We are a small land-art studio that draws on beaches for festivals, and hand raking limits us to one small picture per tide.
We want a beach sand drawing rover: a self-driving machine that scratches large drawings into damp sand while the crew watches.

1. We will need one rover a year. Parts and outside work should stay under EUR 4,000, with no tooling to pay off, so that the first one can draw this season.
2. It follows a list of latitude and longitude points with nobody steering. Drawings are tens of metres across, and strokes must lie within 100 mm of the plan.
3. A stroke is at least 650 mm wide, with no untouched strip in it wider than 30 mm. It starts and ends on command, and keeps marking where the sand lies 25 mm lower than under the wheels.
4. It travels at 0.8 m/s or more and runs for 5 hours on a charge. The supply is 12 V, to suit our field kit. It recharges overnight, within 12 hours, without being taken apart.
5. Between strokes only the wheels may touch the sand, over ridges up to 60 mm high.
6. It drives up our van's 12 degree ramp and stands in a space 1,250 mm long, 850 mm wide and 1,000 mm high.
7. Two people must be able to lift it: 60 kg at most.
8. It works in salt spray, blown sand and light rain.
9. Anyone beside it can cut its drive by hand. Releasing that control must not set it moving again, and the computer must keep running.
10. The electronics come off as one unit with hand tools, so that we can repair them indoors.

---

**What the sand and the ramp ask**

I start with forces, taking 51 kg for the whole rover, or 500 N. On firm damp sand I assume a rolling resistance of a tenth of the weight, 50 N, and about 13 N of drag from the marking tool. With 317.5 mm tyres each of two driven wheels needs 63 / 2 × 0.159 = 5 N m. The ramp needs 500 × sin 12° = 104 N plus about 10 N of rolling, so 9 N m a wheel for a few seconds.

Wheelchair drives suit this: 8.8 N m rated, 35 N m peak, and 60 rpm on 12 V, which is 1.0 m/s. They come with matching 12 1/2 inch flat-free wheels. Developing a gearbox for one rover a year would break the price aim.

Four driven wheels would pull better in soft sand, but would scrub at every turn. Two more drives at 5.2 kg and two wheels at 1.8 kg, less the castor, also bring the rover past 60 kg. So I use two driven wheels, steered by speed difference, and a castor in front. The castor's tyre sweeps 129.5 mm round its swivel, and the frame's front face is 140 mm away.

I estimate the mean current at 11 A, so five hours take 55 Ah. That is 69 % of the rated capacity of an 80 Ah lead-acid block. Lithium would save much of its 23 kg, but the mass limit doesn't need that and the price aim speaks against it. The battery lies between the motors, centred 163 mm ahead of the drive axle. That puts 23 × 163 / 460 = 8 kg on the castor, which balances the tool behind.

**A frame that can be sawn and shifted**

A welded frame would need a jig for a single unit. I saw 20 mm slotted aluminium profile to length and join it with cast corner brackets, stainless screws and slot nuts, so joints can still move during fitting. The nose rails are 30 mm profile.

The drives hang outboard, which is the frame's hardest load. With half the weight on one wheel, 250 N acts 126 mm outside the side rail: 31.5 N m. An 8 mm aluminium plate above each gearbox takes it, with 27 N/mm² across its bolt holes against a yield of about 190. A middle crossbar is screwed to both plates and serves as the axle beam. Its two screws per side are 48 mm apart, so the inner one is pulled with up to 660 N.

The castor fork is laser-cut steel with a turned stem, welded and painted black; zinc plating under the paint isn't in the model yet. Stainless sealed bearings carry the swivel and the wheel, and turned flanges shield the wheel's seals and the upper swivel seal against sand.

**Knowing where the stroke lies**

Wheel counting alone drifts over tens of metres, so position comes from RTK satellite fixes, with a compass for heading. The antenna stands 488 mm from the middle of the stroke, so a 5 degree heading error shifts the mark by 43 mm. The compass sits on a mast, about 630 mm above the drive motors' axes, and the sheet parts near it are aluminium or plastic.

For odometry I put a half-disc code wheel on each motor's tail, read by two optical sensors. Four counts a motor turn through 32.9:1 give 132 counts a wheel turn, or 7.6 mm each. The sensors need the place of the parking brakes, so the brakes go. The rover then coasts after a stop and must be chocked on a slope, which I can't accept: on the van's ramp 104 N would pull it back onto whoever stands below. Spring-applied brakes with 12 V coils must go back on the motors and clamp whenever the contactor opens; the wheel sensors then need another place, and the coils' current adds to the mean. Still to be worked out are that place, a brake that holds at least 104 × 0.159 / 2 / 32.9 = 0.25 N m on each motor, and the coils' feed, since the motor plugs have only two poles and the fuse box's four ways are taken.

**A rake that may go slack**

A drag blade leaves no gaps, but throws up a ridge at each end. A rake marks with little force. A garden leaf rake would fix the width and pitch for me; I cut the fan from 5 mm polypropylene instead, with 30 tines at 25.5 mm. The outer claws are then 739.5 mm apart. The tines are bent hot over one form and end 18 mm above the sand. Each carries a 2 mm stainless wire claw, which wears and can be replaced alone. A second sheet welded on top stiffens the fan.

A linear actuator would hold the rake rigidly, and hollows would lift it off the sand. I let it hang on a pivot and lift it by a cord. A 1.4 kg diving weight presses it down, and on the sand the cord goes slack. The weight gives 1.4 × 9.81 × 0.138 = 1.9 N m about the pivot, and the rest of the rake about 1.7 N m. The 13 N of drag acts 117 mm below the pivot and lifts with 1.5 N m. That leaves 2.1 / 0.39 = 5.4 N on the claws, 0.18 N each.

A car's window-lift motor winds the cord. Its 3 N m at the drum, through 9.2 drum degrees to one of the rake, gives 27.6 N m, of which I count on 25 against the 3.6 needed, and its worm holds the rake up. A limit switch ends the lift at about 21 degrees, with the claws 148 mm up. The drum is printed in nylon powder. A groove in its back runs over a screw head and stops it at both ends, so the cord can't wind on backwards.

**Keeping the electronics dry and removable**

The box is laser-cut 5 mm ASA, joined with sawn aluminium angle and bedded in sealant. Flat panels need no mould. The nose is a 2 mm polycarbonate strip, bent hot. Foam under the lid is squeezed from 6 to 4 mm, and porous plugs drain the floor.

The red button on the lid opens a contactor that feeds the drives and the lift. The contactor drops its own hold, so only a separate start button closes it again. The computer is fed ahead of it and stays on. Main fuse, breaker and contactor are 80, 70 and 100 A.

Each loom ends in a keyed, screw-locked plug under the floor. Two stays tie the mast to the box, one on the rear wall and one on the left wall. On a single stay it would swing about the screw, and would have to stay behind with its two leads unplugged. So box and mast lift off together, after six plugs and eight screws. The battery then comes up through a 360 mm opening, with 10 mm to spare in length.

Assembly runs from the lower frame, tray, posts and rails to the castor, then the drives with their encoders and the middle crossbar. Rake, lift and battery follow, then box, mast, lid and wheels.

**Check against the brief**

The model below still lacks the motor brakes, a new place for the wheel sensors, the zinc under the fork's paint and the compass board's varnish or hood; it can't be released until all four are in.

- Price: not costed; parts and outside work must be priced against the EUR 4,000 before release. Bought wheelchair and car drives, the lead-acid battery, sawn profile and laser-cut sheet serve it. No tooling: met, apart from a simple bending form and a drilling jig, which belong in that price.
- Following points unattended: not shown. The steering software isn't in the model and must be written and tried.
- Strokes within 100 mm: to be tested. The fixes need corrections by radio from a base station, which isn't part of the rover; have you one, or must I price it?
- Stroke width: met, 739.5 mm against 650. Untouched strips: 23.5 mm between claws against 30, met only where every claw marks. Start and end on command: met, by the lift motor. How clearly 0.18 N a claw marks, also on uneven sand, is to be tested; if too faintly, the weight must grow.
- Hollows of 25 mm: to be tested. The lower stop allows 47 mm, but lowering is timed and may end short of it; the time must be set to bring the rake at least 4 degrees below level sand. The drag then acts 142 mm below the pivot and lifts with 1.85 N m, which leaves (3.6 − 1.85) / 0.39 = 4.5 N, or 0.15 N a claw.
- Speed: 1.0 m/s at 60 rpm; under load on sand, to be tested. Soft sand at twice the assumed resistance would need 9 N m a wheel, just past the rating; hours of that would take stronger drives.
- Supply of 12 V: met, by one 12 V battery. Five hours: to be tested, since they rest on the 11 A estimate, to which the brake coils add, and on what the battery gives at that current.
- Recharge: 55 Ah at 8 A takes 7 hours plus the brake coils' share and the slow finish, so 12 hours is to be tested. Charging in place: met, through a socket in the wall.
- Ridges of 60 mm: met for clearance, with 74 mm under the castor fork, 76 mm under the limit switch's leads and 87 mm under the screws of the motors' covers. With the castor on one ridge, the raised claws still pass 24 mm above another. Whether the small castor climbs such a ridge is to be tested; if not, it needs a larger wheel.
- Ramp: met on torque, above the rating but far below the peak. The raised claws clear slopes to about 17 degrees. Grip on a wet ramp is to be tested.
- Space of 1,250 × 850 × 1,000 mm: met. Length is 1,135 mm at worst, with the castor turned forward and the rake partly raised; width is 750 mm and height 862 mm.
- Mass: met, about 51 kg against 60, which leaves 9 kg for the brakes.
- Spray and rain: to be tested. The mast head is open at the sides, so its compass board needs varnish or a closed hood; neither is in the model yet.
- Stop and restart: met for cutting power, for the separate restart and for the computer's feed; missed on a slope, where the rover rolls back without brakes. With the brakes in, the stopping distance is to be tested.
- Electronics as one unit: met for the box and for the compass and the satellite antenna, which come off with it on the mast. Missed for the wheel sensors, which stay on the motors; may they stay behind?

design.py (build123d, millimetres) builds the pieces and their assembly, and ends with product, the parts list, where each made piece names the folder of its shop programs. Its other words: bodies: what moves as one, the first standing still; joins: how the copies of a body hold; joints: a tree, each at 0 in the pose drawn; holds_by: the pair that keeps a setting, or hand, or load; stops: copies that meet at the end of a range; couples: gears, screws, belts and cables; followers: pushed along until they touch; rolls: how it runs on the floor; cables: drawn only; order: each copy with the way it comes from, and how far; show: about six seconds of the product at work; along: threaded on before the wire is fixed; digs: goes into the ground; yearly: how many are made in a year; spec: the ratings, loads, sizes and flows of such a product; drives: what moves each axis; tools: tool points with their payload; unit: two parts of one bought reducer or screw. Part 1 of 4:

FILE: design.py
"""A three-wheeled rover that rakes large drawings into beach sand.

x runs to the rear, y to the rover's right, z up from the sand under the drive axle.
"""
from collections import defaultdict
from math import asin, cos, degrees, hypot, radians, sin, tan

from build123d import *


# ---------------------------------------------------------------- frame
BAR, NOSE_BAR = 20, 30  # slot 6 and slot 8 T-slot profile
# side: slot mouth, lip, room behind the lip, depth of its upright part, slot depth, floor width, bore, corner radius
SECTION = {BAR: (6.2, 1.8, 11, 3.4, 6.1, 5.8, 4.2, 1.5), NOSE_BAR: (8.2, 2.2, 16.5, 5.2, 9, 9, 6.8, 2)}
HALF = BAR / 2
FRONT_X, REAR_X, POST_Y = -352, 48, 105
LOW_Z, RAIL_Z, TOP_Z = 117, 185, 330
CROSSBAR, POST, RAIL = 400, TOP_Z - LOW_Z - BAR, REAR_X - FRONT_X - BAR
BEARER_Y = 25
NOSE_RAIL, NOSE_Z, NOSE_BAR_X = 132, 228, -460
NOSE_TOP = NOSE_Z - NOSE_BAR / 2  # top of the nose crossbar
BRACKET = (28, 20, 4.5, 2.5, 10, 22)  # leg, width, thickness, gusset, first and last screw place
BIG_BRACKET, MAST_BRACKET = (40, 28, 4.5, 3, 14, 30), (40, 20, 4.5, 2.5, 14, 32)  # the bracket at the mast's foot is a long one with two screws a leg
BRACKET_TAB = (2.5, 5.9, 1.5)  # length, width and height of the tabs that lie in the slots
LEG, ALONG, ACROSS = BRACKET[2], 19, HALF  # a bracket's screw along a bar, and across one
M3, M4, M5, M6, M8 = 3.4, 4.5, 5.5, 6.6, 8.2  # clearance holes
NUT_LENGTH, NUT_TAIL, NUT_BALL = 10, 3, 2.5

# ---------------------------------------------------------------- drive wheels
TYRE_R, TYRE_W, SEAT_R, FLANGE_R = 158.75, 57, 101.5, 109  # ETRTO 57-203
AXLE_Z, WHEEL_Y = TYRE_R, 231
TREAD_BLOCKS, TREAD_DEPTH, TREAD_GAP, TREAD_RIB, SIDEWALL_RIBS = 54, 3, 4, 7, ((116, 26), (141, 26.2))
RIM_IN, RIM_OUT, WELL_R = 19.5, 23, 94  # half widths between and over the flanges
SPOKES, SPOKE_ANGLE, SPOKE_ROOT, SPOKE_TIP, SPOKE_BLEND, SPOKE_EDGE = 5, 102, 58, 19, 12, 5
RIM_FACE, RIM_RECESS, SPOKE_FLAT_R, SPOKE_END = 27, 24, 22, 11
SPOKE_BACK, BOSS_BACK, BOSS_R = -5, -26, (22, 32)  # the spokes pass 26 mm from the crossbars' ends, which is room for a finger
HUB_D, HUB_FLATS, HUB_BACK, HUB_LENGTH = 28, 32, -28, 45
SHAFT_D, KEY_W, KEY_LENGTH, KEY_SEAT, KEYWAY_TO = 17, 6, 40, 5, 11.3  # the wheelchair drive's 17 mm shaft and the 6 x 6 x 40 key that its maker fits

# ---------------------------------------------------------------- gearmotors and encoders
MOTOR_Y, MOTOR_D, WORM_DROP = 156, 78, 30.4
MOTOR_Z = AXLE_Z - WORM_DROP
GEARBOX_W, GEARBOX_FRONT, GEARBOX_REAR = 76, -85, 36
GEARBOX_TOP = RAIL_Z + HALF - AXLE_Z
LAYSHAFT_X, WORM_RATIO, SPUR_RATIO = -36, 40 / 5, 37 / 9  # 32.88:1 in all
WORM_R, WORM_WHEEL_R, PINION_R, GEAR_R = 6.6, 23.5, 7.25, 28.5  # pitch cylinders
OUTPUT_SEATS, LAY_SEATS, ARMATURE_SEATS, SEAL_SEAT = (-36, 24), (-35, 26), (5, -10), 35
GEARBOX_BOLTS = [(x, v) for x in (-70, 4) for v in (-31, 31)]
CAN_LENGTH, SPIGOT_D, SPIGOT, LEAD_AT = 120, 74, 9, 93
BRAKE_R, BRAKE_ANGLES, BRAKE_THREAD = 25, (90, 210, 330), 7  # the M4 holes that held the parking brake
COVER_LENGTH, COVER_WALL, COVER_EDGE, COVER_SCREW = 58, 2.5, 4, 4.5
PLATE_T, PLATE_FRONT, PLATE_OUT, PLATE_SCREWS, MIDDLE_SCREWS = 8, -82, 197, (-72, -2), (135, 183)
MIDDLE_X, MIDDLE_Z = REAR_X - BAR, RAIL_Z + HALF + PLATE_T + HALF
# the encoder, measured forward from the motor's end plate
TAIL_D, TAIL, CODE_ROD, CODE_AT, CODE_T, VANE_R, CODE_HUB_R = 8, 10, 25, 25, 2, 20.5, 8
COUPLING_D, COUPLING_AT, COUPLING, COUPLING_BORE = 12, 1, 18, 9.5
SENSOR_PLATE_D, SENSOR_PLATE_T, SENSOR_PLATE_BORE, SENSOR_LEAD_AT, COVER_HOLE = 72, 5, 16, 37, 8
COVER_GRIP, COVER_LEAD_PITCH = 2.3, 3.2  # of the grommet, on the cover's curved wall, and between its two bores
SENSOR_ANGLES, SENSOR_R, SENSOR_AT, SENSOR_ROD, SENSOR_ROD_IN = (45, 135), 16, 16, 20, 4
SENSOR_OUTLINE = [(11, -8), (18, -15), (31, -15), (31, 15), (18, 15), (11, 8)]
SENSOR_HOLES, SENSOR_PLUG_R = [(25, -10), (25, 10)], 27
PCB_T = 1.6

# ---------------------------------------------------------------- castor
CASTOR_X, CASTOR_TURN, TRAIL = -502, -27, 42
CASTOR_R, CASTOR_W, CASTOR_RIM_R, CASTOR_RIM_W, CASTOR_LIP = 87.5, 45, 52, 40, 4
CASTOR_PLATE_T, CASTOR_PLATE_W, CASTOR_PLATE_FRONT, CASTOR_PLATE_SCREWS = 5, 110, -534, (-30, 0, 30)
CASTOR_BRACKET_Y = 45  # under the plate
SHIELD_GAP, WHEEL_SHIELD, SWIVEL_SHIELD_D = 0.5, (24, 1.5), 34  # the flanges that keep sand and rain off the bearings' seals
FORK_T, CROWN_T, FORK_CROWN, FORK_TOP, FORK_EYE_R, FORK_HOLE, SPACER = 4, 6, 52, 188, 13, 8.4, 14
FORK_INSIDE, SPACER_D, CASTOR_LAND, CASTOR_DISH = 3 * SPACER + 2 * 7, 12, 18, (CASTOR_RIM_R - 16, CASTOR_RIM_R - 6)
HOUSING_D, HOUSING_Z, HOUSING_H, HOUSING_FLANGE_D, HOUSING_FLANGE, HOUSING_BOLT_R = 36, 190, 26, 63, 6, 26
STEM_D, STEM_COLLAR_D, STEM_FOOT_D, STEM_JOURNAL, STEM_THREAD, SWIVEL_COLLAR = 12, 16, 14, 27.5, 17, 3
BEARINGS = {"608": (8, 12.5, 13.1, 22, 7), "6001": (12, 17.1, 17.7, 28, 8)}  # bore, inner ring, outer ring, outside, width
HOUSING_BORE, CASTOR_BORE = BEARINGS["6001"][3] - 0.015, BEARINGS["608"][3] - 0.08  # the outer rings are pressed in, back to back against shoulders
STEM_PLAY, STEM_BEVEL, STEM_NUT, STEM_RELIEF, SWIVEL_SPACER = 0.02, 2.5, (10, 1.5), (7.8, 3), HOUSING_H - 2 * BEARINGS["6001"][4]
HOOK_D, HOOK_R, HOOK_SHANK, HOOK_ARM, HOOK_DROOP, HOOK_THREAD = 5, 8, 25, 56, 33, 16

# ---------------------------------------------------------------- battery
BATTERY, BATTERY_X, TERMINAL_D, TERMINAL_H = (350, 167, 174), -163, 18, 5  # 12 V 80 Ah block
TERMINAL_X, TERMINAL_Y, LUG_REACH, FUSE_BODY, STRAP_X = BATTERY_X - 157, 55, 20, (23, 70), -40
SHEET = 5
TRAY_Z, TRAY_SCREWS, MAT_T, MAT_HOLE = LOW_Z + HALF, (-120, 90), 3, 10
TRAY_T, TRAY_BEND_R, TRAY_LIP, TRAY_INSIDE, TRAY_CORNER = 3, 4, 18, (355, 172), 2  # it takes a battery that is 2 mm over size
BATTERY_Z = TRAY_Z + TRAY_T + MAT_T
WEBBING_T, BATTERY_STRAP_W = 1.2, 25

# ---------------------------------------------------------------- electronics box
BOX_FRONT, BOX_REAR, BOX_Y, BOX_NOSE = -262, REAR_X - HALF, 200, 80
FLOOR_Z, LID_Z, LID_EAVE = TOP_Z + HALF, 436, 4
SEAL_W, SEAL_T, SEAL_GAP, SEAL_INSET = 9, 6, 4, 0.3  # the foam under the lid is squeezed by a third
WALL_TOP, LID_REAR = LID_Z - SEAL_GAP, BOX_REAR + LID_EAVE
CATCH_X, CATCH, STRIKE_T = -195, (30, 20, 14), 1
DECK, LID_TOP, IN_X, IN_Y = FLOOR_Z + SHEET, LID_Z + SHEET, BOX_REAR - SHEET, BOX_Y - SHEET
WINDOW_T, WINDOW_BEND_R, WINDOW_ANGLE, WINDOW_FLAT, WINDOW_LEG = 2, 10, 47, 4, (-222, -255)
WINDOW_R = (IN_Y - WINDOW_BEND_R * (1 - cos(radians(WINDOW_ANGLE))) - WINDOW_FLAT * sin(radians(WINDOW_ANGLE))) / cos(radians(WINDOW_ANGLE))
WINDOW_H = WALL_TOP - DECK
ANGLE_LEG, ANGLE_T, ANGLE_W, ANGLE_HOLE = 35, 3, 16, 26
ANGLE_XS, CORNER_Z = (-234, -12), 415
REAR_BRACKET_Y, MAST_STAY_Z = 155, 391
SIDE_STAY = (BOX_REAR - BRACKET[5], FLOOR_Z + BRACKET[5])  # the second stay's screw, in the left wall
FLOOR_SCREWS_X, INSERT_D, DRAINS, DRAIN_D = (-280, -66), 4, [(24, -184), (24, 184), (-325, 0)], 5
HINGE_X, HINGE_Z, HINGE_Y, HINGE_W, HINGE_T, KNUCKLE_R, LID_OPEN = 41, 433, 49, 36, 4, 2.6, 75
HINGE_PITCH, HINGE_WALL_Z, HINGE_LID_X = 23, (408, 423), (8, 23)
HINGE_CRANK, HINGE_NECK, HINGE_HEEL = 2.5, 2, 5
CABLE_SLOT_Y, CABLE_SLOT_W, CABLE_SLOT_Z, SLOT_LEADS_Z = -77, 10, 406, (412, 418)
RELAY_X, RELAY_Z, RELAY_PITCH, RELAY_SPACER = -59, 394, (62, 66), 6
CONVERTER_X, CONVERTER_Z, CONVERTER_PITCH = -139, 392.5, 51
HUB_Y, HUB_Z, HUB_PITCH = -116, 394, 54
STOP_X, STOP_HOLE = -26, 22.3  # IEC 60947-5-1 panel hole
WHIP_AT, WHIP_BASE_D, WHIP_TIP_Z, WHIP_LEAD_X, WHIP_LEAD_HOLE = (-16, 160), 54, 862, -58, 10
TIE_Y, TIE_W, TIE_HOLE_X, TIE_HOLE, TIE_TAIL = 147, 4, -48, 6.5, (-16, -66, 44)
# what stands on the floor: middle and pitch of its screws
PC_AT, PC_PITCH = (-125, 75), (80, 62)
RTK_AT, RTK_PITCH = (-25, 115), (47, 67)
ODOMETER_AT, ODOMETER_SIZE, ODOMETER_PITCH = (-222, 62), (56, 72), (47, 63)
DRIVER_AT, DRIVER_PITCH = (-112, -50), (80, 52)
BREAKER_AT, CONTACTOR_AT, FUSES_AT, EAR_PITCH = (-215, -62), (-205, -5), (-215, -126), 56
STANDOFF = 8
# round screw-locked connectors. Thread (M x 1, SP13, SP21 and SP29 sizes), length of the plug, places in the floor
CONNECTORS = {"Motor": (21, 50, [(-152, -138), (-152, 138)]), "Encoder": (13, 40, [(-116, -140), (-116, 140)]), "Lift": (21, 50, [(-46, -138)]), "Battery": (29, 62, [(-268, 140)])}
SOCKET_FLANGE, SOCKET_NOSE, SOCKET_THREAD, SOCKET_TAIL, SOCKET_NUT, PANEL_PLAY = 3, 13, 10, 13, 4, 0.3
CHARGE_D, CHARGE_AT, START_D, START_AT, START_DEPTH = 13, (-160, 386), 16, (-194, 386), 26  # in the right wall
ODOMETER_PLUGS, NANO_AT = [(18, -17), (18, 0), (18, 17)], (-8, 0)
XH_PITCH, XH_SIDES, XH_LENGTH, XH_H, XH_MATED = 2.5, (-2.35, 3.4), 12.4, 7, 9.8  # JST B4B-XH-A header, its sides measured from the pins

# ---------------------------------------------------------------- leads but for the looms outside the box
POWER_D, FEED_D, WIRE_D = 6.5, 5, 3  # single cores of 10, 6 and 1.5 mm2
PAIR_D, TWIN_D, LIGHT_TWIN_D = 7, 3, 2  # a sheathed pair of 1.5 mm2; flat twin leads of 2 x 1.5 and 2 x 0.5 mm2, by their thickness
LOOM_D, LIFT_LOOM_D = 9, 10  # in spiral wrap: two cores of 4 mm2; the lift motor's pair and the limit switch's two twin leads
SIGNAL_D, SENSOR_LEAD_D, USB_D, COAX_D = 4, 2.2, 3.5, 2.5  # up to four light cores; three fine cores

# ---------------------------------------------------------------- mast
MAST, MAST_Y, MAST_STRAPS = 391, -216, (425, 541, 695)
HEAD_Z, HEAD, HEAD_T, HEAD_PITCH, HEAD_GAPS = FLOOR_Z + MAST, 100, 3, 90, (10, 35)
HEAD_MIDDLE = HEAD_Z + HEAD_T + HEAD_GAPS[0]
HEAD_TOP = HEAD_MIDDLE + HEAD_T + HEAD_GAPS[1]
GROUND_PLANE_D, GROUND_PLANE_T, PUCK = 100, 1, (48, 38, 13)
COMPASS_SIZE, COMPASS_PITCH, COMPASS_NANO, COMPASS_MODULE, MODULE_ROW = (64, 62), (55, 53), (0, -11), (0, 14), 7.6

# ---------------------------------------------------------------- rake; u runs to the rear and w up from the pivot
PIVOT_X, DROOP = 92, 4
DIG, LIFT = -7, 22  # the claws follow the sand down to 47 mm below the wheels, and lift 155 mm above it
CARRIER_Y, CARRIER_SIDE, CARRIER_REAR, UPRIGHT = 82, 45, 196, 45
CARRIER_FRONT, REAR_BAR_U = 2 * CARRIER_Y + BAR, BAR + CARRIER_SIDE
CHEEK_T, CHEEK_BEND_R, CHEEK_PLAY, CHEEK_FOOT, CHEEK_SCREWS, CHEEK_EYE_R = 3, 4, 1.5, 50, (22, 40), 10
CHEEK_Y, CHEEK_EYE = CARRIER_FRONT / 2 + CHEEK_PLAY, PIVOT_X - REAR_X - HALF
BUSH_D, BUSH_PLAY, BUSH_BORE, BUSH_FLANGE_D, BUSH_FLANGE, BUSH_LENGTH = 8, 0.1, 5.2, 14, 1.5, 6.5
TINES, TINE_PITCH, TINE_W, RAKE_T, RAKE_W = 30, 25.5, 8, 5, -32
FAN_APEX, ROOT_U, WEB_U, WEB_EDGE_U, TONGUE_U, KINK_U, BEND_U = -221, 50, 104, 148, 184, 364, 378
RIB_U, RIB_EDGE_U, RIB_W, RIB_BLEND, RIM_W, PAD_U, SPINE_W = 224, 270, 8, 4, 7, 92, 24
TINE_BEND_R, TINE_BEND, TINE_LEG = 12, 90 - DROOP, 29
RAKE_BOLT_U, EYE_U = REAR_BAR_U + HALF + ALONG, 222
CLAW_D, CLAW_R, CLAW_HOOK, CLAW_DOWN, BINDING_DOWN, BINDING_H, BINDING_TURNS = 2, 3, 6.5, 5, 9, 10, 5
BALLAST_U, BALLAST, BALLAST_ARCH, BALLAST_EDGE, BALLAST_STRAP_W = 138, (82, 112, 30), 12, 14, 20
STRAP_TAIL = [(-16, 29.4), (-36, 28), (-58, 20), (-82, 7), (-100, 1.6), (-120, 0.2)]
CARABINER_D, CARABINER_LENGTH, CARABINER_R, CARABINER_LEAN = 4.5, 30, (7, 10), 118
FLAG_T, FLAG_U, FLAG_REACH, FLAG_SCREW_W, FLAG_HOLES = 2, (-16, 9), 36, 45, (14, 28)
SWITCH_AT, SWITCH_TOP, SWITCH_HOLE, PLUNGER_TIP, PLUNGER_D, PLUNGER_EDGE = (74, -118), 118, 12.2, 148, 7, 3
SWITCH_SHELF_Z, SWITCH_BRACKET_Y, SWITCH_SCREWS_Y = 128, (-172, -106), (-162, -142)
SWITCH_H, SWITCH_TERMINALS, SWITCH_PRESS = 22, {"NC": (-27, -17), "NO": (-1, 9)}, 0.6  # it trips at 0.4 mm, a degree before the top of the lift
FLAG_W = round((PIVOT_X - SWITCH_AT[0] + PLUNGER_D / 2 - PLUNGER_EDGE) * sin(radians(LIFT - DROOP)) + (PLUNGER_TIP - SWITCH_PRESS - PLUNGER_EDGE - LOW_Z) * cos(radians(LIFT - DROOP)) + PLUNGER_EDGE, 1)

# ---------------------------------------------------------------- rake lift
DRUM_X, DRUM_Z, DRUM_R, DRUM_FLANGE_R, DRUM_FACE, DRUM_BACK = 134, 301, 20, 25, -8, 6
DRUM_SQUARE, DRUM_SEAT = 12, 4
LIFT_TURNS, OVERRUN = 9.2, 3  # drum degrees to a degree of the rake (73 mm of cord for its 22 degrees); the rake's degrees from the limit switch to the drum's upper stop
DRUM_STOP_R, DRUM_STOP_ANGLE, DRUM_STOP_D, DRUM_GROOVE_W, DRUM_GROOVE = 14, -97, 8.5, 9, 4.5  # a screw's head in a groove in the drum's back
CORD_D, CORD_SLOPE, GUIDE_END = 1.5, 28, 56
LIFT_Y, LIFT_POST, LIFT_POST_Z, LIFT_ARM, LIFT_ARM_Z = 56, 90, 275, 78, 325
LIFT_POST_X, LUG_Y = REAR_X + BAR, LIFT_Y - HALF
FRONT_LUG_Z, TOP_LUG_X, FRONT_LUG_T = 287, 146, 24.5
TOP_LUG_Z = LIFT_ARM_Z + HALF + ALONG
LIFT_WORM, LIFT_RATIO, LIFT_CAN_Z = (-29, 20), 73, (-119, -43)
HANDLE_Y, HANDLE_W, HANDLE_T, HANDLE_RISE, HANDLE_LEAN = (-38, 23), 26, 2.5, 76, 22
HANDLE_TAB, HANDLE_TAB_T, EYELET_D, EYELET_FLANGE = [(9, -22), (22, 4), (22, 18), (HANDLE_W / 2, 26)], 4, 9, (16, 1)

X, Y, Z = Vector(1, 0, 0), Vector(0, 1, 0), Vector(0, 0, 1)
CUT, BASE = Mode.SUBTRACT, (Align.CENTER, Align.CENTER, Align.MIN)


# ================================================================ features, added to the part that is being built
def block(xs, ys, zs, mode=Mode.ADD, r=0, about=Axis.Z):
    """A block between two values on each axis, with the edges along one axis rounded."""
    box = Solid.make_box(*(abs(b - a) for a, b in (xs, ys, zs)), Plane((min(xs), min(ys), min(zs))))
    add(box.fillet(r, box.edges().filter_by(about)) if r else box, mode=mode)


def rod(start, along, d, length, mode=Mode.ADD):
    add(Solid.make_cylinder(d / 2, length, Plane(start, z_dir=along)), mode=mode)


def holes(points, d, plane=Plane.XY, reach=40):
    """Through holes at points of a plane."""
    add([Solid.make_cylinder(d / 2, 2 * reach, Plane(plane.from_local_coords((*p, -reach)), z_dir=plane.z_dir)) for p in points], mode=CUT)


def turned(points, mode=Mode.ADD, plane=Plane.XY):
    """Revolves an outline of (radius, height) about the plane's normal."""
    with BuildSketch(Plane(plane.origin, x_dir=plane.x_dir, z_dir=-plane.y_dir)) as outline:
        Polygon(*points, align=None)
    revolve(outline.sketch, Axis(plane.origin, plane.z_dir), mode=mode)


def prism(points, plane, amount, mode=Mode.ADD, r=0):
    with BuildSketch(plane) as outline:
        Polygon(*points, align=None)
        if r:
            fillet(outline.vertices(), r)
    extrude(outline.sketch, amount, dir=plane.z_dir, mode=mode)


def hexagon(across, z, height, mode=Mode.ADD):
    with BuildSketch(Plane.XY.offset(z)) as outline:
        RegularPolygon(across / 2, 6, major_radius=False)
    extrude(outline.sketch, height, mode=mode)


def side_plane(y):
    """The x-z plane at y, facing -y."""
    return Plane.XZ.offset(-y)


def polar(r, angle):
    return r * cos(radians(angle)), r * sin(radians(angle))


def corners(middle, pitch):
    return [(middle[0] + i * pitch[0] / 2, middle[1] + j * pitch[1] / 2) for i in (-1, 1) for j in (-1, 1)]


def ears(middle):
    return [(middle[0] + i * EAR_PITCH / 2, middle[1]) for i in (-1, 1)]


def ring(bore, outside, height):
    with BuildPart() as part:
        Cylinder(outside / 2, height, align=BASE)
        Hole(bore / 2)
    return part.part


def bent_angle(a, b, t, r):
    """Section of a sheet angle: its outside corner at the origin, legs a along x and b along y."""
    with BuildSketch() as section:
        Polygon((0, 0), (a, 0), (a, t), (t, t), (t, b), (0, b), align=None)
        fillet(section.vertices().sort_by_distance((t, t, 0))[0], r)
        fillet(section.vertices().sort_by_distance((0, 0, 0))[0], r + t)
    return section.sketch


# ================================================================ standard parts
def cap_screw(d, length):
    """ISO 4762."""
    head, key = {3: (5.5, 2.5), 4: (7, 3), 5: (8.5, 4), 6: (10, 5)}[d]
    with BuildPart() as part:
        turned([(0, -length), (0.38 * d, -length), (d / 2, 0.12 * d - length), (d / 2, 0), (head / 2, 0), (head / 2, 0.9 * d), (head / 2 - 0.1 * d, d), (0, d)])
        hexagon(key, 0.45 * d, d, CUT)
    return part.part


def button_screw(d, length):
    """ISO 7380."""
    head, high, key = 1.9 * d, 0.55 * d, {3: 2, 4: 2.5, 5: 3}[d]
    with BuildPart() as part:
        with BuildSketch(Plane.XZ):
            with BuildLine():
                Polyline((0.38 * d, high), (0, high), (0, -length), (0.38 * d, -length), (d / 2, 0.12 * d - length), (d / 2, 0), (head / 2, 0), (head / 2, 0.15 * high))
                RadiusArc((head / 2, 0.15 * high), (0.38 * d, high), -1.3 * d)
            make_face()
        revolve(axis=Axis.Z)
        hexagon(key, 0.4 * high, high, CUT)
    return part.part


def hex_bolt(d, length):
    """ISO 4017 and ISO 4014."""
    across, high = {6: (10, 4), 8: (13, 5.3)}[d]
    with BuildPart() as part:
        hexagon(across, 0, high)
        turned([(0, 0), (across / 2, 0), (0.585 * across, 0.1 * d), (0.585 * across, high - 0.1 * d), (across / 2, high), (0, high)], Mode.INTERSECT)
        turned([(0, -length), (d / 2 - 0.6, -length), (d / 2, 0.6 - length), (d / 2, 0), (0, 0)])
    return part.part


def nut(d, across, high, nylon=0):
    bevel = min(0.07 * across, high / 3)
    with BuildPart() as part:
        hexagon(across, 0, high)
        turned([(0, 0), (across / 2, 0), (0.59 * across, bevel), (0.59 * across, high - bevel), (across / 2, high), (0, high)], Mode.INTERSECT)
        if nylon:
            turned([(0, high), (0.47 * across, high), (0.4 * across, nylon), (0, nylon)])
        Hole(d / 2)
    return part.part


def stud(d, length):
    with BuildPart() as part:
        turned([(0, -length), (0.38 * d, -length), (d / 2, 0.12 * d - length), (d / 2, 0), (0, 0)])
    return part.part


def spacer(length, tail):
    """Hexagon spacer, M3 inside at the top and M3 outside below."""
    with BuildPart() as part:
        hexagon(5.5, 0, length)
        rod((0, 0, 0), -Z, 3, tail)
        rod((0, 0, length), -Z, 3, min(length - 1, 7), CUT)
    return part.part


def inner_ring(size):
    bore, outside, _, _, width = BEARINGS[size]
    return ring(bore, outside, width)


def outer_ring(size):
    return ring(*BEARINGS[size][2:])


def slot_nut(side):
    """Rolls into the slot, which runs along x, and stays where it is put by the spring ball in its tail; z = 0 is the face of the profile."""
    mouth, lip, room, upright, depth, floor = SECTION[side][:6]
    half = [(mouth / 2 - 0.2, -0.6), (mouth / 2 - 0.2, -lip), (room / 2 - 0.5, -lip), (room / 2 - 0.5, -upright), (floor / 2 + 0.4, 0.9 - depth)]
    with BuildPart() as part:
        prism(half + [(-y, z) for y, z in reversed(half)], Plane.YZ.offset(-NUT_LENGTH / 2), NUT_LENGTH + NUT_TAIL)
        block((NUT_LENGTH / 2, NUT_LENGTH), (-mouth, mouth), (-lip, 0), CUT)
        with Locations((NUT_LENGTH / 2 + 1, 0, NUT_BALL / 2 - depth)):
            Sphere(NUT_BALL / 2, rotation=(90, 0, 0))
        holes([(0, 0)], 5)
    return part.part


def corner_bracket(leg, width, t, gusset, first, last, tabs=False):
    """Its legs lie along x and z from the outside corner. The tabs are snapped off where a leg does not lie along a slot."""
    with BuildPart() as part:
        prism([(0, 0), (leg, 0), (leg, t), (t, leg), (0, leg)], side_plane(width / 2), width)
        block((t, leg), (gusset - width / 2, width / 2 - gusset), (t, leg), CUT)
        with BuildSketch(Plane.XY, Plane(x_dir=Z, z_dir=X, origin=(0, 0, 0))):
            with Locations(((first + last) / 2, 0)):
                SlotCenterToCenter(last - first, M5)
        extrude(amount=t, mode=CUT)
        if tabs:
            long, wide, high = BRACKET_TAB
            block((leg - long, leg), (-wide / 2, wide / 2), (-high, 0))
            block((-high, 0), (-wide / 2, wide / 2), (leg - long, leg))
    return part.part


def make_insert():
    with BuildPart() as part:
        turned([(1.5, 0), (INSERT_D / 2, 0), (INSERT_D / 2, -SHEET), (1.5, -SHEET)])
    return part.part


def panel_socket(d):
    """z = 0 is the panel's outer face, on which its gasketed flange lies; a rib in its mouth keys the plug."""
    r, mouth = d / 2, d / 2 - 2
    with BuildPart() as part:
        turned([(0, -SOCKET_TAIL), (r - 1, -SOCKET_TAIL), (r - 1, -SOCKET_THREAD), (r, -SOCKET_THREAD), (r, 0), (r + 3, 0), (r + 3, SOCKET_FLANGE), (r, SOCKET_FLANGE), (r, SOCKET_NOSE), (mouth + 0.5, SOCKET_NOSE),
                (mouth, SOCKET_NOSE - 0.5), (mouth, SOCKET_FLANGE), (0, SOCKET_FLANGE)])
        block((mouth - 1, mouth + 0.3), (-0.8, 0.8), (SOCKET_FLANGE, SOCKET_NOSE - 1))
    return part.part


def cable_plug(d, length):
    """Where it sits on its socket; the coupling ring turns on it as sold and is drawn in one with it."""
    r, nose, start = d / 2, d / 2 - 2.15, SOCKET_FLANGE + 1
    with BuildPart() as part:
        turned([(0, start), (nose - 0.5, start), (nose, start + 0.5), (nose, SOCKET_NOSE), (r, SOCKET_NOSE), (r, start), (r + 2.5, start), (r + 2.5, SOCKET_NOSE + 5), (r, SOCKET_NOSE + 6), (r, length - 8), (r - 2.5, length), (0, length)])
        block((nose - 1.1, nose + 0.1), (-1, 1), (start, SOCKET_NOSE), CUT)
    return part.part


def make_charge_cap():
    r = CHARGE_D / 2
    with BuildPart() as part:
        turned([(0, SOCKET_NOSE), (r, SOCKET_NOSE), (r, SOCKET_FLANGE + 1), (r + 2.5, SOCKET_FLANGE + 1), (r + 2.5, SOCKET_NOSE + 2), (r + 1.5, SOCKET_NOSE + 3), (0, SOCKET_NOSE + 3)])
    return part.part


def grommet(hole, bore, wall=SHEET, leads=((0, 0),)):
    r = hole / 2
    with BuildPart() as part:
        turned([(0, -1.5), (r, -1.5), (r + 0.8, 0), (r, 0), (r, wall), (r + 1.5, wall), (r + 1.5, wall + 1.5), (0, wall + 1.5)])
        holes(leads, bore)
    return part.part


# ================================================================ frame
def profile_outline(side):
    """The section's corners; a third value is the radius there."""
    mouth, lip, room, upright, depth, floor, _, corner = SECTION[side]
    h = side / 2
    flank = [(h, mouth / 2), (h - lip, mouth / 2), (h - lip, room / 2), (h - upright, room / 2), (h - depth, floor / 2)]
    face = [(a, -b) for a, b in flank] + flank[::-1] + [(h, h, corner)]
    return [(c * a - s * b, s * a + c * b, *r) for c, s in ((1, 0), (0, 1), (-1, 0), (0, -1)) for a, b, *r in face]


END_THREAD = 16  # M5, tapped into the profile's bore


def profile(length, side=BAR, tapped=(), cross_holes=()):
    """A length of profile along z."""
    with BuildPart() as part:
        with BuildSketch() as section:
            Polygon(*[p[:2] for p in profile_outline(side)], align=None)
            fillet([v for v in section.vertices() if min(abs(v.X), abs(v.Y)) > side / 2 - 0.1], SECTION[side][7])
            Circle(SECTION[side][6] / 2, mode=CUT)
        extrude(amount=length)
        for end in tapped:
            rod((0, 0, end), -Z if end else Z, 5, END_THREAD, CUT)
        if cross_holes:
            holes([(0, z) for z in cross_holes], M5, Plane.YZ)
    return part.part


def make_crossbar():
    return profile(CROSSBAR)


def make_post():
    return profile(POST)


def make_rail():
    return profile(RAIL)


TOP_BAR_HOLES = [CROSSBAR / 2 + s * POST_Y for s in (-1, 1)]


def make_top_crossbar():
    return profile(CROSSBAR, cross_holes=TOP_BAR_HOLES)


MIDDLE_BAR_HOLES = [CROSSBAR / 2 + s * y for s in (-1, 1) for y in MIDDLE_SCREWS]


def make_middle_crossbar():
    return profile(CROSSBAR, cross_holes=MIDDLE_BAR_HOLES)


def make_top_rail():
    return profile(RAIL, tapped=(0,))


def make_nose_rail():
    return profile(NOSE_RAIL, NOSE_BAR)


def make_mast():
    return profile(MAST, tapped=(MAST,))


def make_lift_post():
    return profile(LIFT_POST)


def make_lift_arm():
    return profile(LIFT_ARM)


def make_pivot_bar():
    return profile(CARRIER_FRONT, tapped=(0, CARRIER_FRONT))


def make_carrier_side():
    return profile(CARRIER_SIDE, tapped=(CARRIER_SIDE,))


RAKE_BAR_HOLES = [CARRIER_REAR / 2 + s * CARRIER_Y for s in (-1, 1)]


def make_rake_bar():
    return profile(CARRIER_REAR, cross_holes=RAKE_BAR_HOLES)


def make_upright():
    return profile(UPRIGHT)


def make_nose_hook():
    """Threaded shank along x, then a square bend toward y."""
    with BuildPart() as part:
        with BuildLine():
            FilletPolyline((0, 0), (HOOK_SHANK + HOOK_R, 0), (HOOK_SHANK + HOOK_R, HOOK_ARM), radius=HOOK_R)
        with BuildSketch(Plane.YZ):
            Circle(HOOK_D / 2)
        sweep()
    return part.part


def make_hook_cap():
    with BuildPart() as part:
        Cylinder(HOOK_D / 2 + 0.8, 19, align=BASE)
        fillet(part.edges().sort_by(Axis.Z)[-1], 2)
        rod((0, 0, 0), Z, HOOK_D - 0.3, 18, CUT)
    return part.part


def make_handle():
    """Webbing, turned a quarter toward the top of its loop; each end is folded back and stitched into a wide tab round its eyelet."""
    middle, half, straight = sum(HANDLE_Y) / 2, (HANDLE_Y[1] - HANDLE_Y[0]) / 2, HANDLE_TAB[-1][1]
    with BuildPart() as part:
        for step in range(0, 181, 15):
            c, s = polar(1, step)
            way = Vector(HANDLE_LEAN * 2 * s * c, half * s, (HANDLE_RISE - straight) * c).normalized()
            wide = X * s - X.cross(way) * c
            at = Vector(HANDLE_T / 2 + HANDLE_LEAN * s * s + HANDLE_W * s * (1 - s) / 2, middle - half * c, straight + (HANDLE_RISE - straight) * s)
            with BuildSketch(Plane(at, x_dir=wide - way * wide.dot(way), z_dir=way)):
                Rectangle(HANDLE_W, HANDLE_T)
        loft(ruled=True)
        for y in HANDLE_Y:
            prism([(y + v, z) for v, z in HANDLE_TAB] + [(y - v, z) for v, z in reversed(HANDLE_TAB)], Plane.YZ, HANDLE_TAB_T)
        holes([(y, 0) for y in HANDLE_Y], EYELET_D, Plane.YZ)
    return part.part


def make_handle_eyelet():
    """The screw clamps its barrel to the crossbar, and not the webbing."""
    flange, top = EYELET_FLANGE[0] / 2, HANDLE_TAB_T + EYELET_FLANGE[1]
    with BuildPart() as part:
        turned([(2.6, 0), (EYELET_D / 2, 0), (EYELET_D / 2, HANDLE_TAB_T), (flange, HANDLE_TAB_T), (flange, top), (2.6, top)])
    return part.part


# ================================================================ drive wheels, bought whole with the wheelchair's drives; the axis is z, which points outboard
def make_tyre():
    shoulder = (TYRE_R - 11, TYRE_W / 2 - 4)
    with BuildPart() as part:
        with BuildSketch(Plane.XZ):
            with BuildLine():
                Polyline((SEAT_R, 0), (SEAT_R, RIM_IN), (FLANGE_R, RIM_IN), (FLANGE_R, RIM_OUT))
                ThreePointArc((FLANGE_R, RIM_OUT), (FLANGE_R + 19, TYRE_W / 2), (shoulder[0] - 1, shoulder[1] - 0.6))
                Line((shoulder[0] - 1, shoulder[1] - 0.6), shoulder)
                TangentArc((TYRE_R, 0), shoulder, tangent=(0, 1))
                mirror(about=Plane.XZ)
            make_face()
            with Locations([(r, s * z) for r, z in SIDEWALL_RIBS for s in (-1, 1)]):
                Rectangle(1.5, 2.4)
        revolve(axis=Axis.Z)
        for z in (-TREAD_RIB, TREAD_RIB):
            turned([(TYRE_R - TREAD_DEPTH - 1, z - 1), (TYRE_R + 1, z - 1.5), (TYRE_R + 1, z + 1.5), (TYRE_R - TREAD_DEPTH - 1, z + 1)], CUT)
        notch = [(TYRE_R + 1, TREAD_RIB), (TYRE_R - TREAD_DEPTH - 0.5, TREAD_RIB), (TYRE_R - 8, 17), (shoulder[0] - 2.5, shoulder[1] - 3), (shoulder[0] - 2.5, TYRE_W / 2), (TYRE_R + 1, TYRE_W / 2)]
        with BuildPart(mode=Mode.PRIVATE) as notches:
            for side in (1, -1):
                prism([(r, side * z) for r, z in notch], side_plane(TREAD_GAP / 2), TREAD_GAP)
            with Locations(Rot(0, 0, 180 / TREAD_BLOCKS)):
                block((TYRE_R - TREAD_DEPTH, TYRE_R + 1), (-TREAD_GAP / 2, TREAD_GAP / 2), (-TREAD_RIB, TREAD_RIB))
        with PolarLocations(0, TREAD_BLOCKS):
            add(notches.part, mode=CUT)
    return part.part


def star(root, tip, reach):
    with BuildSketch() as outline:
        with PolarLocations(0, SPOKES):
            Polygon((0, -root / 2), (reach, -tip / 2), (reach, tip / 2), (0, root / 2), align=None)
        fillet([v for v in outline.vertices() if hypot(v.X, v.Y) < reach / 2], SPOKE_BLEND)
    return outline.sketch


def hub_outside(mode):
    """A round sleeve with a hexagon at its middle, by which it drives the rim."""
    rod((0, 0, HUB_BACK), Z, HUB_D, HUB_LENGTH, mode)
    hexagon(HUB_FLATS, HUB_BACK + 10, HUB_LENGTH - 20, mode)


def make_rim():
    """Moulded round its hub: five spokes, domed outboard and set back from the frame."""
    reach = SEAT_R - 0.5
    with BuildPart() as part:
        extrude(Plane.XY.offset(SPOKE_BACK) * star(SPOKE_ROOT, SPOKE_TIP, SEAT_R + 4), RIM_FACE - SPOKE_BACK + 1)
        with BuildSketch(Plane.XZ):
            with BuildLine():
                Polyline((SPOKE_FLAT_R, RIM_FACE), (0, RIM_FACE), (0, SPOKE_BACK), (reach, SPOKE_BACK), (reach, SPOKE_END))
                TangentArc((SPOKE_FLAT_R, RIM_FACE), (reach, SPOKE_END), tangent=(1, 0))
            make_face()
        revolve(axis=Axis.Z, mode=Mode.INTERSECT)
        fillet([e for e in part.edges() if (e @ 0.5).Z > SPOKE_END + 1 and hypot(*tuple(e @ 0.5)[:2]) > SPOKE_FLAT_R + 1 and (e @ 0).Z > SPOKE_BACK and (e @ 1).Z > SPOKE_BACK], SPOKE_EDGE)
        turned([(0, SPOKE_BACK), (0, BOSS_BACK), (BOSS_R[0], BOSS_BACK), (BOSS_R[1], SPOKE_BACK)])
        with BuildSketch(Plane.XZ):
            with BuildLine():
                Polyline((FLANGE_R - 4, RIM_OUT), (FLANGE_R, RIM_OUT), (FLANGE_R, RIM_IN), (SEAT_R, RIM_IN), (SEAT_R, 0))
                Line((WELL_R, 0), (WELL_R, RIM_OUT - 11))
                TangentArc((WELL_R, RIM_OUT - 11), (FLANGE_R - 4, RIM_OUT), tangent=(0, 1))
                mirror(about=Plane.XZ)
            make_face()
        revolve(axis=Axis.Z)
        hub_outside(CUT)
        rod((0, 0, 0), Z, RIM_RECESS, RIM_FACE, CUT)
    return part.part


def make_hub():
    with BuildPart() as part:
        hub_outside(Mode.ADD)
        turned([(0, HUB_BACK), (SHAFT_D / 2 + 0.5, HUB_BACK), (SHAFT_D / 2, HUB_BACK + 0.5), (SHAFT_D / 2, HUB_BACK + HUB_LENGTH), (0, HUB_BACK + HUB_LENGTH)], CUT)
        block((0, KEYWAY_TO), (-KEY_W / 2, KEY_W / 2), (HUB_BACK, HUB_BACK + HUB_LENGTH), CUT)
    return part.part


def make_key():
    with BuildPart() as part:
        with BuildSketch(Plane.YZ):
            SlotOverall(KEY_LENGTH, KEY_W - 0.02, rotation=90)
        extrude(amount=KEY_W)
    return part.part


# ================================================================ gearmotors, bought whole
def make_left_gearbox():
    """The origin is on the axle, in the motor's plane; the output is toward -y."""
    side, front, top = GEARBOX_W / 2, GEARBOX_FRONT, GEARBOX_TOP
    with BuildPart() as part:
        prism([(GEARBOX_REAR, top), (front + 4, top), (front + 4, -58), (-55, -50), (14, -47), (GEARBOX_REAR, -30)], side_plane(side), GEARBOX_W, r=5)
        block((front, front + 10), (-MOTOR_D / 2, MOTOR_D / 2), (-WORM_DROP - MOTOR_D / 2, MOTOR_D / 2 - WORM_DROP), r=8, about=Axis.X)
        rod((0, 0, 0), -Y, 42, side + 5)
        rod((LAYSHAFT_X, 0, 0), -Y, 28, side + 2)
        rod((0, 0, 0), Y, 18, side + 8)
        block((-6, 6), (side + 8, side + 12), (-48, 7), r=5, about=Axis.Y)  # clutch lever, engaged
        prism([(31, 31), (-66, 31), (-66, -42), (12, -42), (31, -27)], side_plane(25), 49, CUT, r=4)
        rod((0, 36, 0), -Y, 35, 70, CUT)
        rod((0, 0, 0), -Y, 30, side + 5, CUT)
        rod((LAYSHAFT_X, 35, 0), -Y, 22, 68, CUT)
        rod((front, 0, -WORM_DROP), X, 28, 13, CUT)
        rod((front, 0, -WORM_DROP), X, 18, 22, CUT)
        for x, v in GEARBOX_BOLTS:
            rod((x, v, top), -Z, 6, 13, CUT)
    return part.part


def make_right_gearbox():
    with BuildPart() as part:
        add(mirror(make_left_gearbox(), Plane.XZ, mode=Mode.PRIVATE))
    return part.part


def sensor_points(points):
    return [tuple(Vector(*p).rotate(Axis.Z, angle))[:2] for angle in SENSOR_ANGLES for p in points]


BRAKE_HOLES = [polar(BRAKE_R, angle) for angle in BRAKE_ANGLES]


def make_motor_can():
    """Along z from the gearbox; y is up."""
    r, end = MOTOR_D / 2, CAN_LENGTH
    with BuildPart() as part:
        turned([(36, 0), (r, 0), (r, end - SPIGOT), (SPIGOT_D / 2 - 0.1, end - SPIGOT), (SPIGOT_D / 2 - 0.1, end - 0.6), (SPIGOT_D / 2 - 0.7, end), (5, end), (5, end - 3), (11, end - 3), (11, end - 10),
                (35, end - 10), (35, 78), (29, 78), (29, 12), (36, 12)])
        for s in (-1, 1):  # brush holders and their caps
            rod((s * 13, 0, LEAD_AT), X * s, 15, 30)
            rod((0, s * SPIGOT_D / 2, end - COVER_SCREW), Y * -s, 3, 7, CUT)
        rod((0, r - 3, LEAD_AT), Y, 16, 9)
        for at in BRAKE_HOLES:
            rod((*at, end), -Z, 4, BRAKE_THREAD, CUT)
    return part.part


def make_armature():
    worm, end = GEARBOX_FRONT - LAYSHAFT_X, CAN_LENGTH + TAIL
    with BuildPart() as part:
        turned([(0, worm - 18), (WORM_R, worm - 18), (WORM_R, worm + 18), (5.98, worm + 18), (5.98, 2), (20, 4), (24, 14), (28, 15), (28, 75), (24, 76), (20, 84), (12, 85), (12, 102), (5, 102),
                (5, CAN_LENGTH - 10.1), (TAIL_D / 2 - 0.02, CAN_LENGTH - 10.1), (TAIL_D / 2 - 0.02, end), (0, end)])
    return part.part


def make_layshaft():
    with BuildPart() as part:
        turned([(0, -34.5), (3.98, -34.5), (3.98, -27.9), (6, -27.9), (6, -24), (PINION_R, -24), (PINION_R, -6), (WORM_WHEEL_R, -6), (WORM_WHEEL_R, 6), (6, 6), (6, 25.9), (3.98, 25.9), (3.98, 32.5), (0, 32.5)])
    return part.part


OUTPUT_COLLAR = WHEEL_Y + HUB_BACK - MOTOR_Y
OUTPUT_END = OUTPUT_COLLAR + HUB_LENGTH - 1


def make_output_shaft():
    r, collar, end = SHAFT_D / 2 - 0.01, OUTPUT_COLLAR, OUTPUT_END
    with BuildPart() as part:
        turned([(0, -35.5), (r, -35.5), (r, -25.9), (11, -25.9), (11, -23), (GEAR_R, -23), (GEAR_R, -10), (11, -10), (11, 23.9), (r, 23.9), (r, collar - 4.5), (12, collar - 4.5), (12, collar), (r, collar),
                (r, end - 0.8), (r - 0.8, end), (4, end), (4, end - 22), (0, end - 22)])
        with BuildSketch(Plane.YZ.offset(KEY_SEAT)):
            with Locations((0, (collar + end) / 2)):
                SlotOverall(KEY_LENGTH + 0.1, KEY_W, rotation=90)
        extrude(amount=KEY_W, mode=CUT)
    return part.part


PLATE_THREADS = [(MIDDLE_X, y) for y in MIDDLE_SCREWS]


def make_motor_plate():
    """In the frame's own x and y."""
    with BuildPart() as part:
        block((PLATE_FRONT, REAR_X - HALF - 0.5), (POST_Y - HALF, PLATE_OUT), (0, PLATE_T), r=3)
        holes([(x, MOTOR_Y + v) for x, v in GEARBOX_BOLTS], M6)
        holes([(x, POST_Y) for x in PLATE_SCREWS], M5)
        holes(PLATE_THREADS, 5)
    return part.part


def make_encoder_cover():
    r, bore = MOTOR_D / 2, SPIGOT_D / 2
    with BuildPart() as part:
        turned([(bore + 0.4, 0), (r, 0), (r, COVER_LENGTH - COVER_EDGE), (r - COVER_EDGE, COVER_LENGTH), (0, COVER_LENGTH), (0, COVER_LENGTH - COVER_WALL),
                (bore - COVER_EDGE + 1, COVER_LENGTH - COVER_WALL), (bore, COVER_LENGTH - COVER_WALL - COVER_EDGE + 1), (bore, 0.4)])
        holes([(0, SPIGOT - COVER_SCREW)], M3, Plane.XZ, MOTOR_D)
        rod((0, 0, SPIGOT + SENSOR_LEAD_AT), X, COVER_HOLE, MOTOR_D, CUT)
    return part.part


def make_cover_grommet():
    """Each sensor's lead has a bore of its own, which grips it and keeps sand and spray out; the bores are drawn as the leads stretch them."""
    return grommet(COVER_HOLE, SENSOR_LEAD_D, COVER_GRIP, [(s * COVER_LEAD_PITCH / 2, 0) for s in (-1, 1)])


def make_sensor_plate():
    """It takes the brake's place on the motor's end, and carries the sensors' rods."""
    with BuildPart() as part:
        Cylinder(SENSOR_PLATE_D / 2, SENSOR_PLATE_T, align=BASE)
        Hole(SENSOR_PLATE_BORE / 2)
        holes(BRAKE_HOLES, M4)
        holes(sensor_points(SENSOR_HOLES), 3)
    return part.part


def make_shaft_coupling():
    """Its upper end is bored for the armature's tail, and the rest is tapped M4 for the code rod."""
    with BuildPart() as part:
        Cylinder(COUPLING_D / 2, COUPLING, align=BASE)
        Hole(2)
        rod((0, 0, COUPLING), -Z, TAIL_D, COUPLING_BORE, CUT)
    return part.part


def make_code_wheel():
    """A half disc: with two sensors a quarter turn apart it gives four counts a motor turn."""
    with BuildPart() as part:
        with BuildSketch():
            Circle(VANE_R)
            Rectangle(2 * VANE_R, VANE_R, align=(Align.CENTER, Align.MAX), mode=CUT)
            Circle(CODE_HUB_R)
            Circle(2.1, mode=CUT)
        extrude(amount=CODE_T)
    return part.part


def make_sensor_board():
    with BuildPart() as part:
        prism(SENSOR_OUTLINE, Plane.XY, PCB_T)
        holes(SENSOR_HOLES, 3.2)
    return part.part


def make_reflex_sensor():
    with BuildPart() as part:
        Box(7, 7, 6, align=BASE)
        for y in (-1.6, 1.6):
            rod((0, y, 6), -Z, 2.6, 0.5, CUT)
    return part.part


def plug(ways):
    """JST PH header with its keyed plug."""
    with BuildPart() as part:
        Box(4.5, 2 * ways + 1.9, 6, align=BASE)
        block((-1.5, 1.5), (-ways - 0.4, ways + 0.4), (6, 8))
    return part.part

def make_contact_plug():
    """JST XH header with its keyed plug, for the contactor and the limit switch. It does not mate with the encoders' PH plugs beside it."""
    with BuildPart() as part:
        block(XH_SIDES, (-XH_LENGTH / 2, XH_LENGTH / 2), (0, XH_H))
        block((-1.5, 2.6), (-XH_LENGTH / 2 + 0.8, XH_LENGTH / 2 - 0.8), (XH_H, XH_MATED))
    return part.part


# ================================================================ castor
def make_castor_plate():
    """The origin is on the swivel."""
    with BuildPart() as part:
        block((CASTOR_PLATE_FRONT - CASTOR_X, NOSE_BAR_X + HALF - CASTOR_X), (-CASTOR_PLATE_W / 2, CASTOR_PLATE_W / 2), (0, CASTOR_PLATE_T), r=2)
        holes([(0, 0)], HOUSING_D + 0.4)
        holes(HOUSING_BOLTS + [(NOSE_BAR_X - CASTOR_X, y) for y in CASTOR_PLATE_SCREWS] + CASTOR_BRACKET_BOLTS, M5)
    return part.part


HOUSING_BOLTS = [polar(HOUSING_BOLT_R, 45 + 90 * k) for k in range(4)]
HOUSING_SEAT = NOSE_TOP - HOUSING_Z
CASTOR_BRACKET_BOLTS = [(NOSE_BAR_X - HALF - BRACKET[5] - CASTOR_X, s * CASTOR_BRACKET_Y) for s in (-1, 1)]


def make_swivel_housing():
    r, flange, seat, width = HOUSING_D / 2, HOUSING_FLANGE_D / 2, HOUSING_BORE / 2, BEARINGS["6001"][4]
    with BuildPart() as part:
        turned([(seat + 0.5, 0), (r - 0.5, 0), (r, 0.5), (r, HOUSING_SEAT - HOUSING_FLANGE), (flange, HOUSING_SEAT - HOUSING_FLANGE), (flange, HOUSING_SEAT), (r, HOUSING_SEAT), (r, HOUSING_H - 0.5), (r - 0.5, HOUSING_H),
                (seat + 0.5, HOUSING_H), (seat, HOUSING_H - 0.5), (seat, HOUSING_H - width), (seat - 2, HOUSING_H - width), (seat - 2, width), (seat, width), (seat, 0.5)])
        holes(HOUSING_BOLTS, 5)
    return part.part


def make_swivel_spacer():
    return ring(STEM_D + 0.2, STEM_COLLAR_D, SWIVEL_SPACER)


def make_swivel_collar():
    """Its step, at the top here, bears on the upper bearing's inner ring; its flange roofs the bearing."""
    bore, under = STEM_D / 2 + 0.1, SWIVEL_COLLAR - SHIELD_GAP
    with BuildPart() as part:
        turned([(bore, 0), (SWIVEL_SHIELD_D / 2, 0), (SWIVEL_SHIELD_D / 2, under), (STEM_COLLAR_D / 2, under), (STEM_COLLAR_D / 2, SWIVEL_COLLAR), (bore, SWIVEL_COLLAR)])
    return part.part


def make_stem():
    """z = 0 is the shoulder under the lower bearing."""
    r, collar, foot, end = (STEM_D - STEM_PLAY) / 2, FORK_TOP - HOUSING_Z, STEM_FOOT_D / 2, STEM_JOURNAL + STEM_THREAD
    relief, root, thread_r = STEM_RELIEF[0] / 2, STEM_JOURNAL + STEM_RELIEF[1], STEM_NUT[0] / 2
    with BuildPart() as part:
        turned([(0, collar - CROWN_T), (foot - STEM_BEVEL, collar - CROWN_T), (foot, collar - CROWN_T + STEM_BEVEL), (foot, collar), (STEM_COLLAR_D / 2, collar), (STEM_COLLAR_D / 2, 0), (r, 0), (r, STEM_JOURNAL - 0.5),
                (r - 0.5, STEM_JOURNAL), (relief, STEM_JOURNAL), (relief, root), (thread_r, root), (thread_r, end - 1), (thread_r - 1, end), (0, end)])
    return part.part


def make_fork_leg():
    """Flat, in the fork's x and z; it ends halfway up the crown's edge, which leaves a corner for the weld."""
    top, half = FORK_TOP - CROWN_T / 2, FORK_CROWN / 2
    with BuildPart() as part:
        with BuildSketch():
            with BuildLine():
                eye = CenterArc((TRAIL, CASTOR_R), FORK_EYE_R, 210, 160)
                Polyline(eye @ 1, (half, top - 13), (half, top), (-half, top), (-half, top - 13), eye @ 0)
            make_face()
        extrude(amount=FORK_T, dir=Z)
        holes([(TRAIL, CASTOR_R)], FORK_HOLE)
    return part.part


def make_fork_crown():
    with BuildPart() as part:
        Box(FORK_CROWN, FORK_INSIDE, CROWN_T, align=BASE)
        Hole(STEM_FOOT_D / 2 + 0.1)
    return part.part


def make_castor_rim():
    seat, face, wide = CASTOR_BORE / 2, SPACER / 2 + BEARINGS["608"][4], CASTOR_RIM_W / 2
    half = [(CASTOR_LAND / 2, SPACER / 2), (seat, SPACER / 2), (seat, face - 0.5), (seat + 0.5, face), (CASTOR_DISH[0], face), (CASTOR_DISH[1], wide), (CASTOR_RIM_R, wide), (CASTOR_RIM_R, wide - CASTOR_LIP),
            (CASTOR_RIM_R - CASTOR_LIP, wide - CASTOR_LIP)]
    with BuildPart() as part:
        turned(half + [(r, -z) for r, z in reversed(half)])
    return part.part


def make_castor_tyre():
    seat, bead, shoulder = CASTOR_RIM_R - CASTOR_LIP, CASTOR_RIM_W / 2 - CASTOR_LIP, (CASTOR_R - 8, CASTOR_W / 2 - 5)
    with BuildPart() as part:
        with BuildSketch(Plane.XZ):
            with BuildLine():
                Polyline((seat, 0), (seat, bead), (CASTOR_RIM_R, bead), (CASTOR_RIM_R, CASTOR_RIM_W / 2))
                ThreePointArc((CASTOR_RIM_R, CASTOR_RIM_W / 2), (CASTOR_RIM_R + 12, CASTOR_W / 2), shoulder)
                TangentArc((CASTOR_R, 0), shoulder, tangent=(0, 1))
                mirror(about=Plane.XZ)
            make_face()
        revolve(axis=Axis.Z)
        for z in (-10, -3.5, 3.5, 10):
            floor = CASTOR_R - 1.5 - z * z / 45
            turned([(floor, z - 0.6), (CASTOR_R + 1, z - 0.8), (CASTOR_R + 1, z + 0.8), (floor, z + 0.6)], CUT)
    return part.part


def make_axle_spacer():
    return ring(M8, SPACER_D, SPACER)


def make_shield_spacer():
    """z = 0 bears on a wheel bearing's inner ring."""
    with BuildPart() as part:
        Cylinder(SPACER_D / 2, SPACER, align=BASE)
        rod((0, 0, SHIELD_GAP), Z, *WHEEL_SHIELD)
        Hole(M8 / 2)
    return part.part


# ================================================================ battery
TRAY_HOLES = [(x, s * BEARER_Y) for x in TRAY_SCREWS for s in (-1, 1)]


TRAY_FLAT = [inside / 2 - TRAY_BEND_R for inside in TRAY_INSIDE]  # from the middle to where the bends begin


def make_battery_tray():
    """Four lips keep the battery from sliding, and the strap holds it down."""
    (a, b), reach = TRAY_FLAT, TRAY_BEND_R + TRAY_T
    with BuildPart() as part:
        block((-a, a), (-b, b), (0, TRAY_T))
        for out, flat, half in ((X, a, b), (-X, a, b), (Y, b, a), (-Y, b, a)):
            lip = Plane(out * (flat + reach), x_dir=-out, z_dir=Z.cross(out)) * bent_angle(reach + 1, TRAY_LIP, TRAY_T, TRAY_BEND_R)
            extrude(lip, half - TRAY_CORNER, both=True)
        holes(TRAY_HOLES, M5)
    return part.part


def make_battery_mat():
    """It keeps the battery off the heads of the tray's screws, which locate it."""
    with BuildPart() as part:
        block((-TRAY_FLAT[0], TRAY_FLAT[0]), (-TRAY_FLAT[1], TRAY_FLAT[1]), (0, MAT_T), r=5)
        holes(TRAY_HOLES, MAT_HOLE)
    return part.part


def make_battery():
    long, wide, high = BATTERY
    with BuildPart() as part:
        block((1 - long / 2, long / 2 - 1), (1 - wide / 2, wide / 2 - 1), (0, high - 22), r=5)
        fillet(part.edges().group_by(Axis.Z)[0], 3)
        block((-long / 2, long / 2), (-wide / 2, wide / 2), (high - 22, high), r=6)
        for s in (-1, 1):
            block((-70, 70), (s * 30, s * 60), (high - 3, high), CUT, r=4)
            rod((TERMINAL_X - BATTERY_X, s * TERMINAL_Y, high), Z, TERMINAL_D, TERMINAL_H)
            rod((TERMINAL_X - BATTERY_X, s * TERMINAL_Y, high + TERMINAL_H), -Z, 6, 13, CUT)
    return part.part


def make_cable_lug():
    with BuildPart() as part:
        block((-6.5, 12), (-6, 6), (0, 2), r=3)
        rod((10, 0, 4.2), X, 8.4, LUG_REACH - 10)
        holes([(0, 0)], 6.4)
    return part.part


def make_terminal_fuse():
    """A tongue for the battery's bolt, and a closed holder in which the lead is crimped behind the fuse."""
    with BuildPart() as part:
        block((-6.5, FUSE_BODY[0] + 3), (-6, 6), (0, 2), r=3)
        block(FUSE_BODY, (-11, 11), (-TERMINAL_H, 11), r=3)
        holes([(0, 0)], 6.4)
    return part.part


def make_terminal_boot():
    """Pushed down over a terminal, its bolt and the lug's barrel."""
    with BuildPart() as part:
        Cylinder(TERMINAL_D / 2 + 2, 16, align=BASE)
        block((0, LUG_REACH + 2), (-8, 8), (TERMINAL_H, 16))
        fillet(part.edges().group_by(Axis.Z)[-1], 1)
        rod((0, 0, 0), Z, TERMINAL_D - 0.4, 14, CUT)
        block((0, LUG_REACH + 2), (-6.3, 6.3), (TERMINAL_H - 0.3, 14), CUT)
    return part.part


def strap(outline, width):
    """Webbing drawn tight round an outline in y and z."""
    with BuildPart() as part:
        with BuildSketch(Plane.YZ):
            add(outline)
            offset(amount=WEBBING_T)
            add(outline, mode=CUT)
        extrude(amount=width / 2, both=True)
    return part.part


def make_battery_strap():
    lip = TRAY_INSIDE[1] / 2 + TRAY_T
    half = [(BEARER_Y + HALF, LOW_Z - HALF), (lip - 2, TRAY_Z + 0.5), (lip, TRAY_Z + 4), (lip, TRAY_Z + TRAY_LIP), (BATTERY[1] / 2, BATTERY_Z + BATTERY[2])]
    with BuildSketch() as outline:
        Polygon(*half, *[(-y, z) for y, z in reversed(half)], align=None)
    return strap(outline.sketch, BATTERY_STRAP_W)


def make_buckle():
    with BuildPart() as part:
        block((-13, 13), (-15, 15), (0, 6), r=3)
        block((-10.5, 10.5), (6, 12), (0, 6), CUT)
        prism([(-12, 6), (4, 6), (4, 8.5), (-12, 7)], Plane.YZ.offset(-10), 20)
    return part.part


# ================================================================ electronics box; floor and lid in the frame's x and y
def box_plan(rear=BOX_REAR):
    with BuildSketch() as outline:
        with BuildLine():
            Polyline((BOX_FRONT, -BOX_Y), (rear, -BOX_Y), (rear, BOX_Y), (BOX_FRONT, BOX_Y))
            ThreePointArc((BOX_FRONT, BOX_Y), (BOX_FRONT - BOX_NOSE, 0), (BOX_FRONT, -BOX_Y))
        make_face()
    return outline.sketch


ANGLE_CORNERS = [(x, s * (IN_Y - gap)) for x, gap in zip(ANGLE_XS, (WINDOW_T, 0)) for s in (-1, 1)]
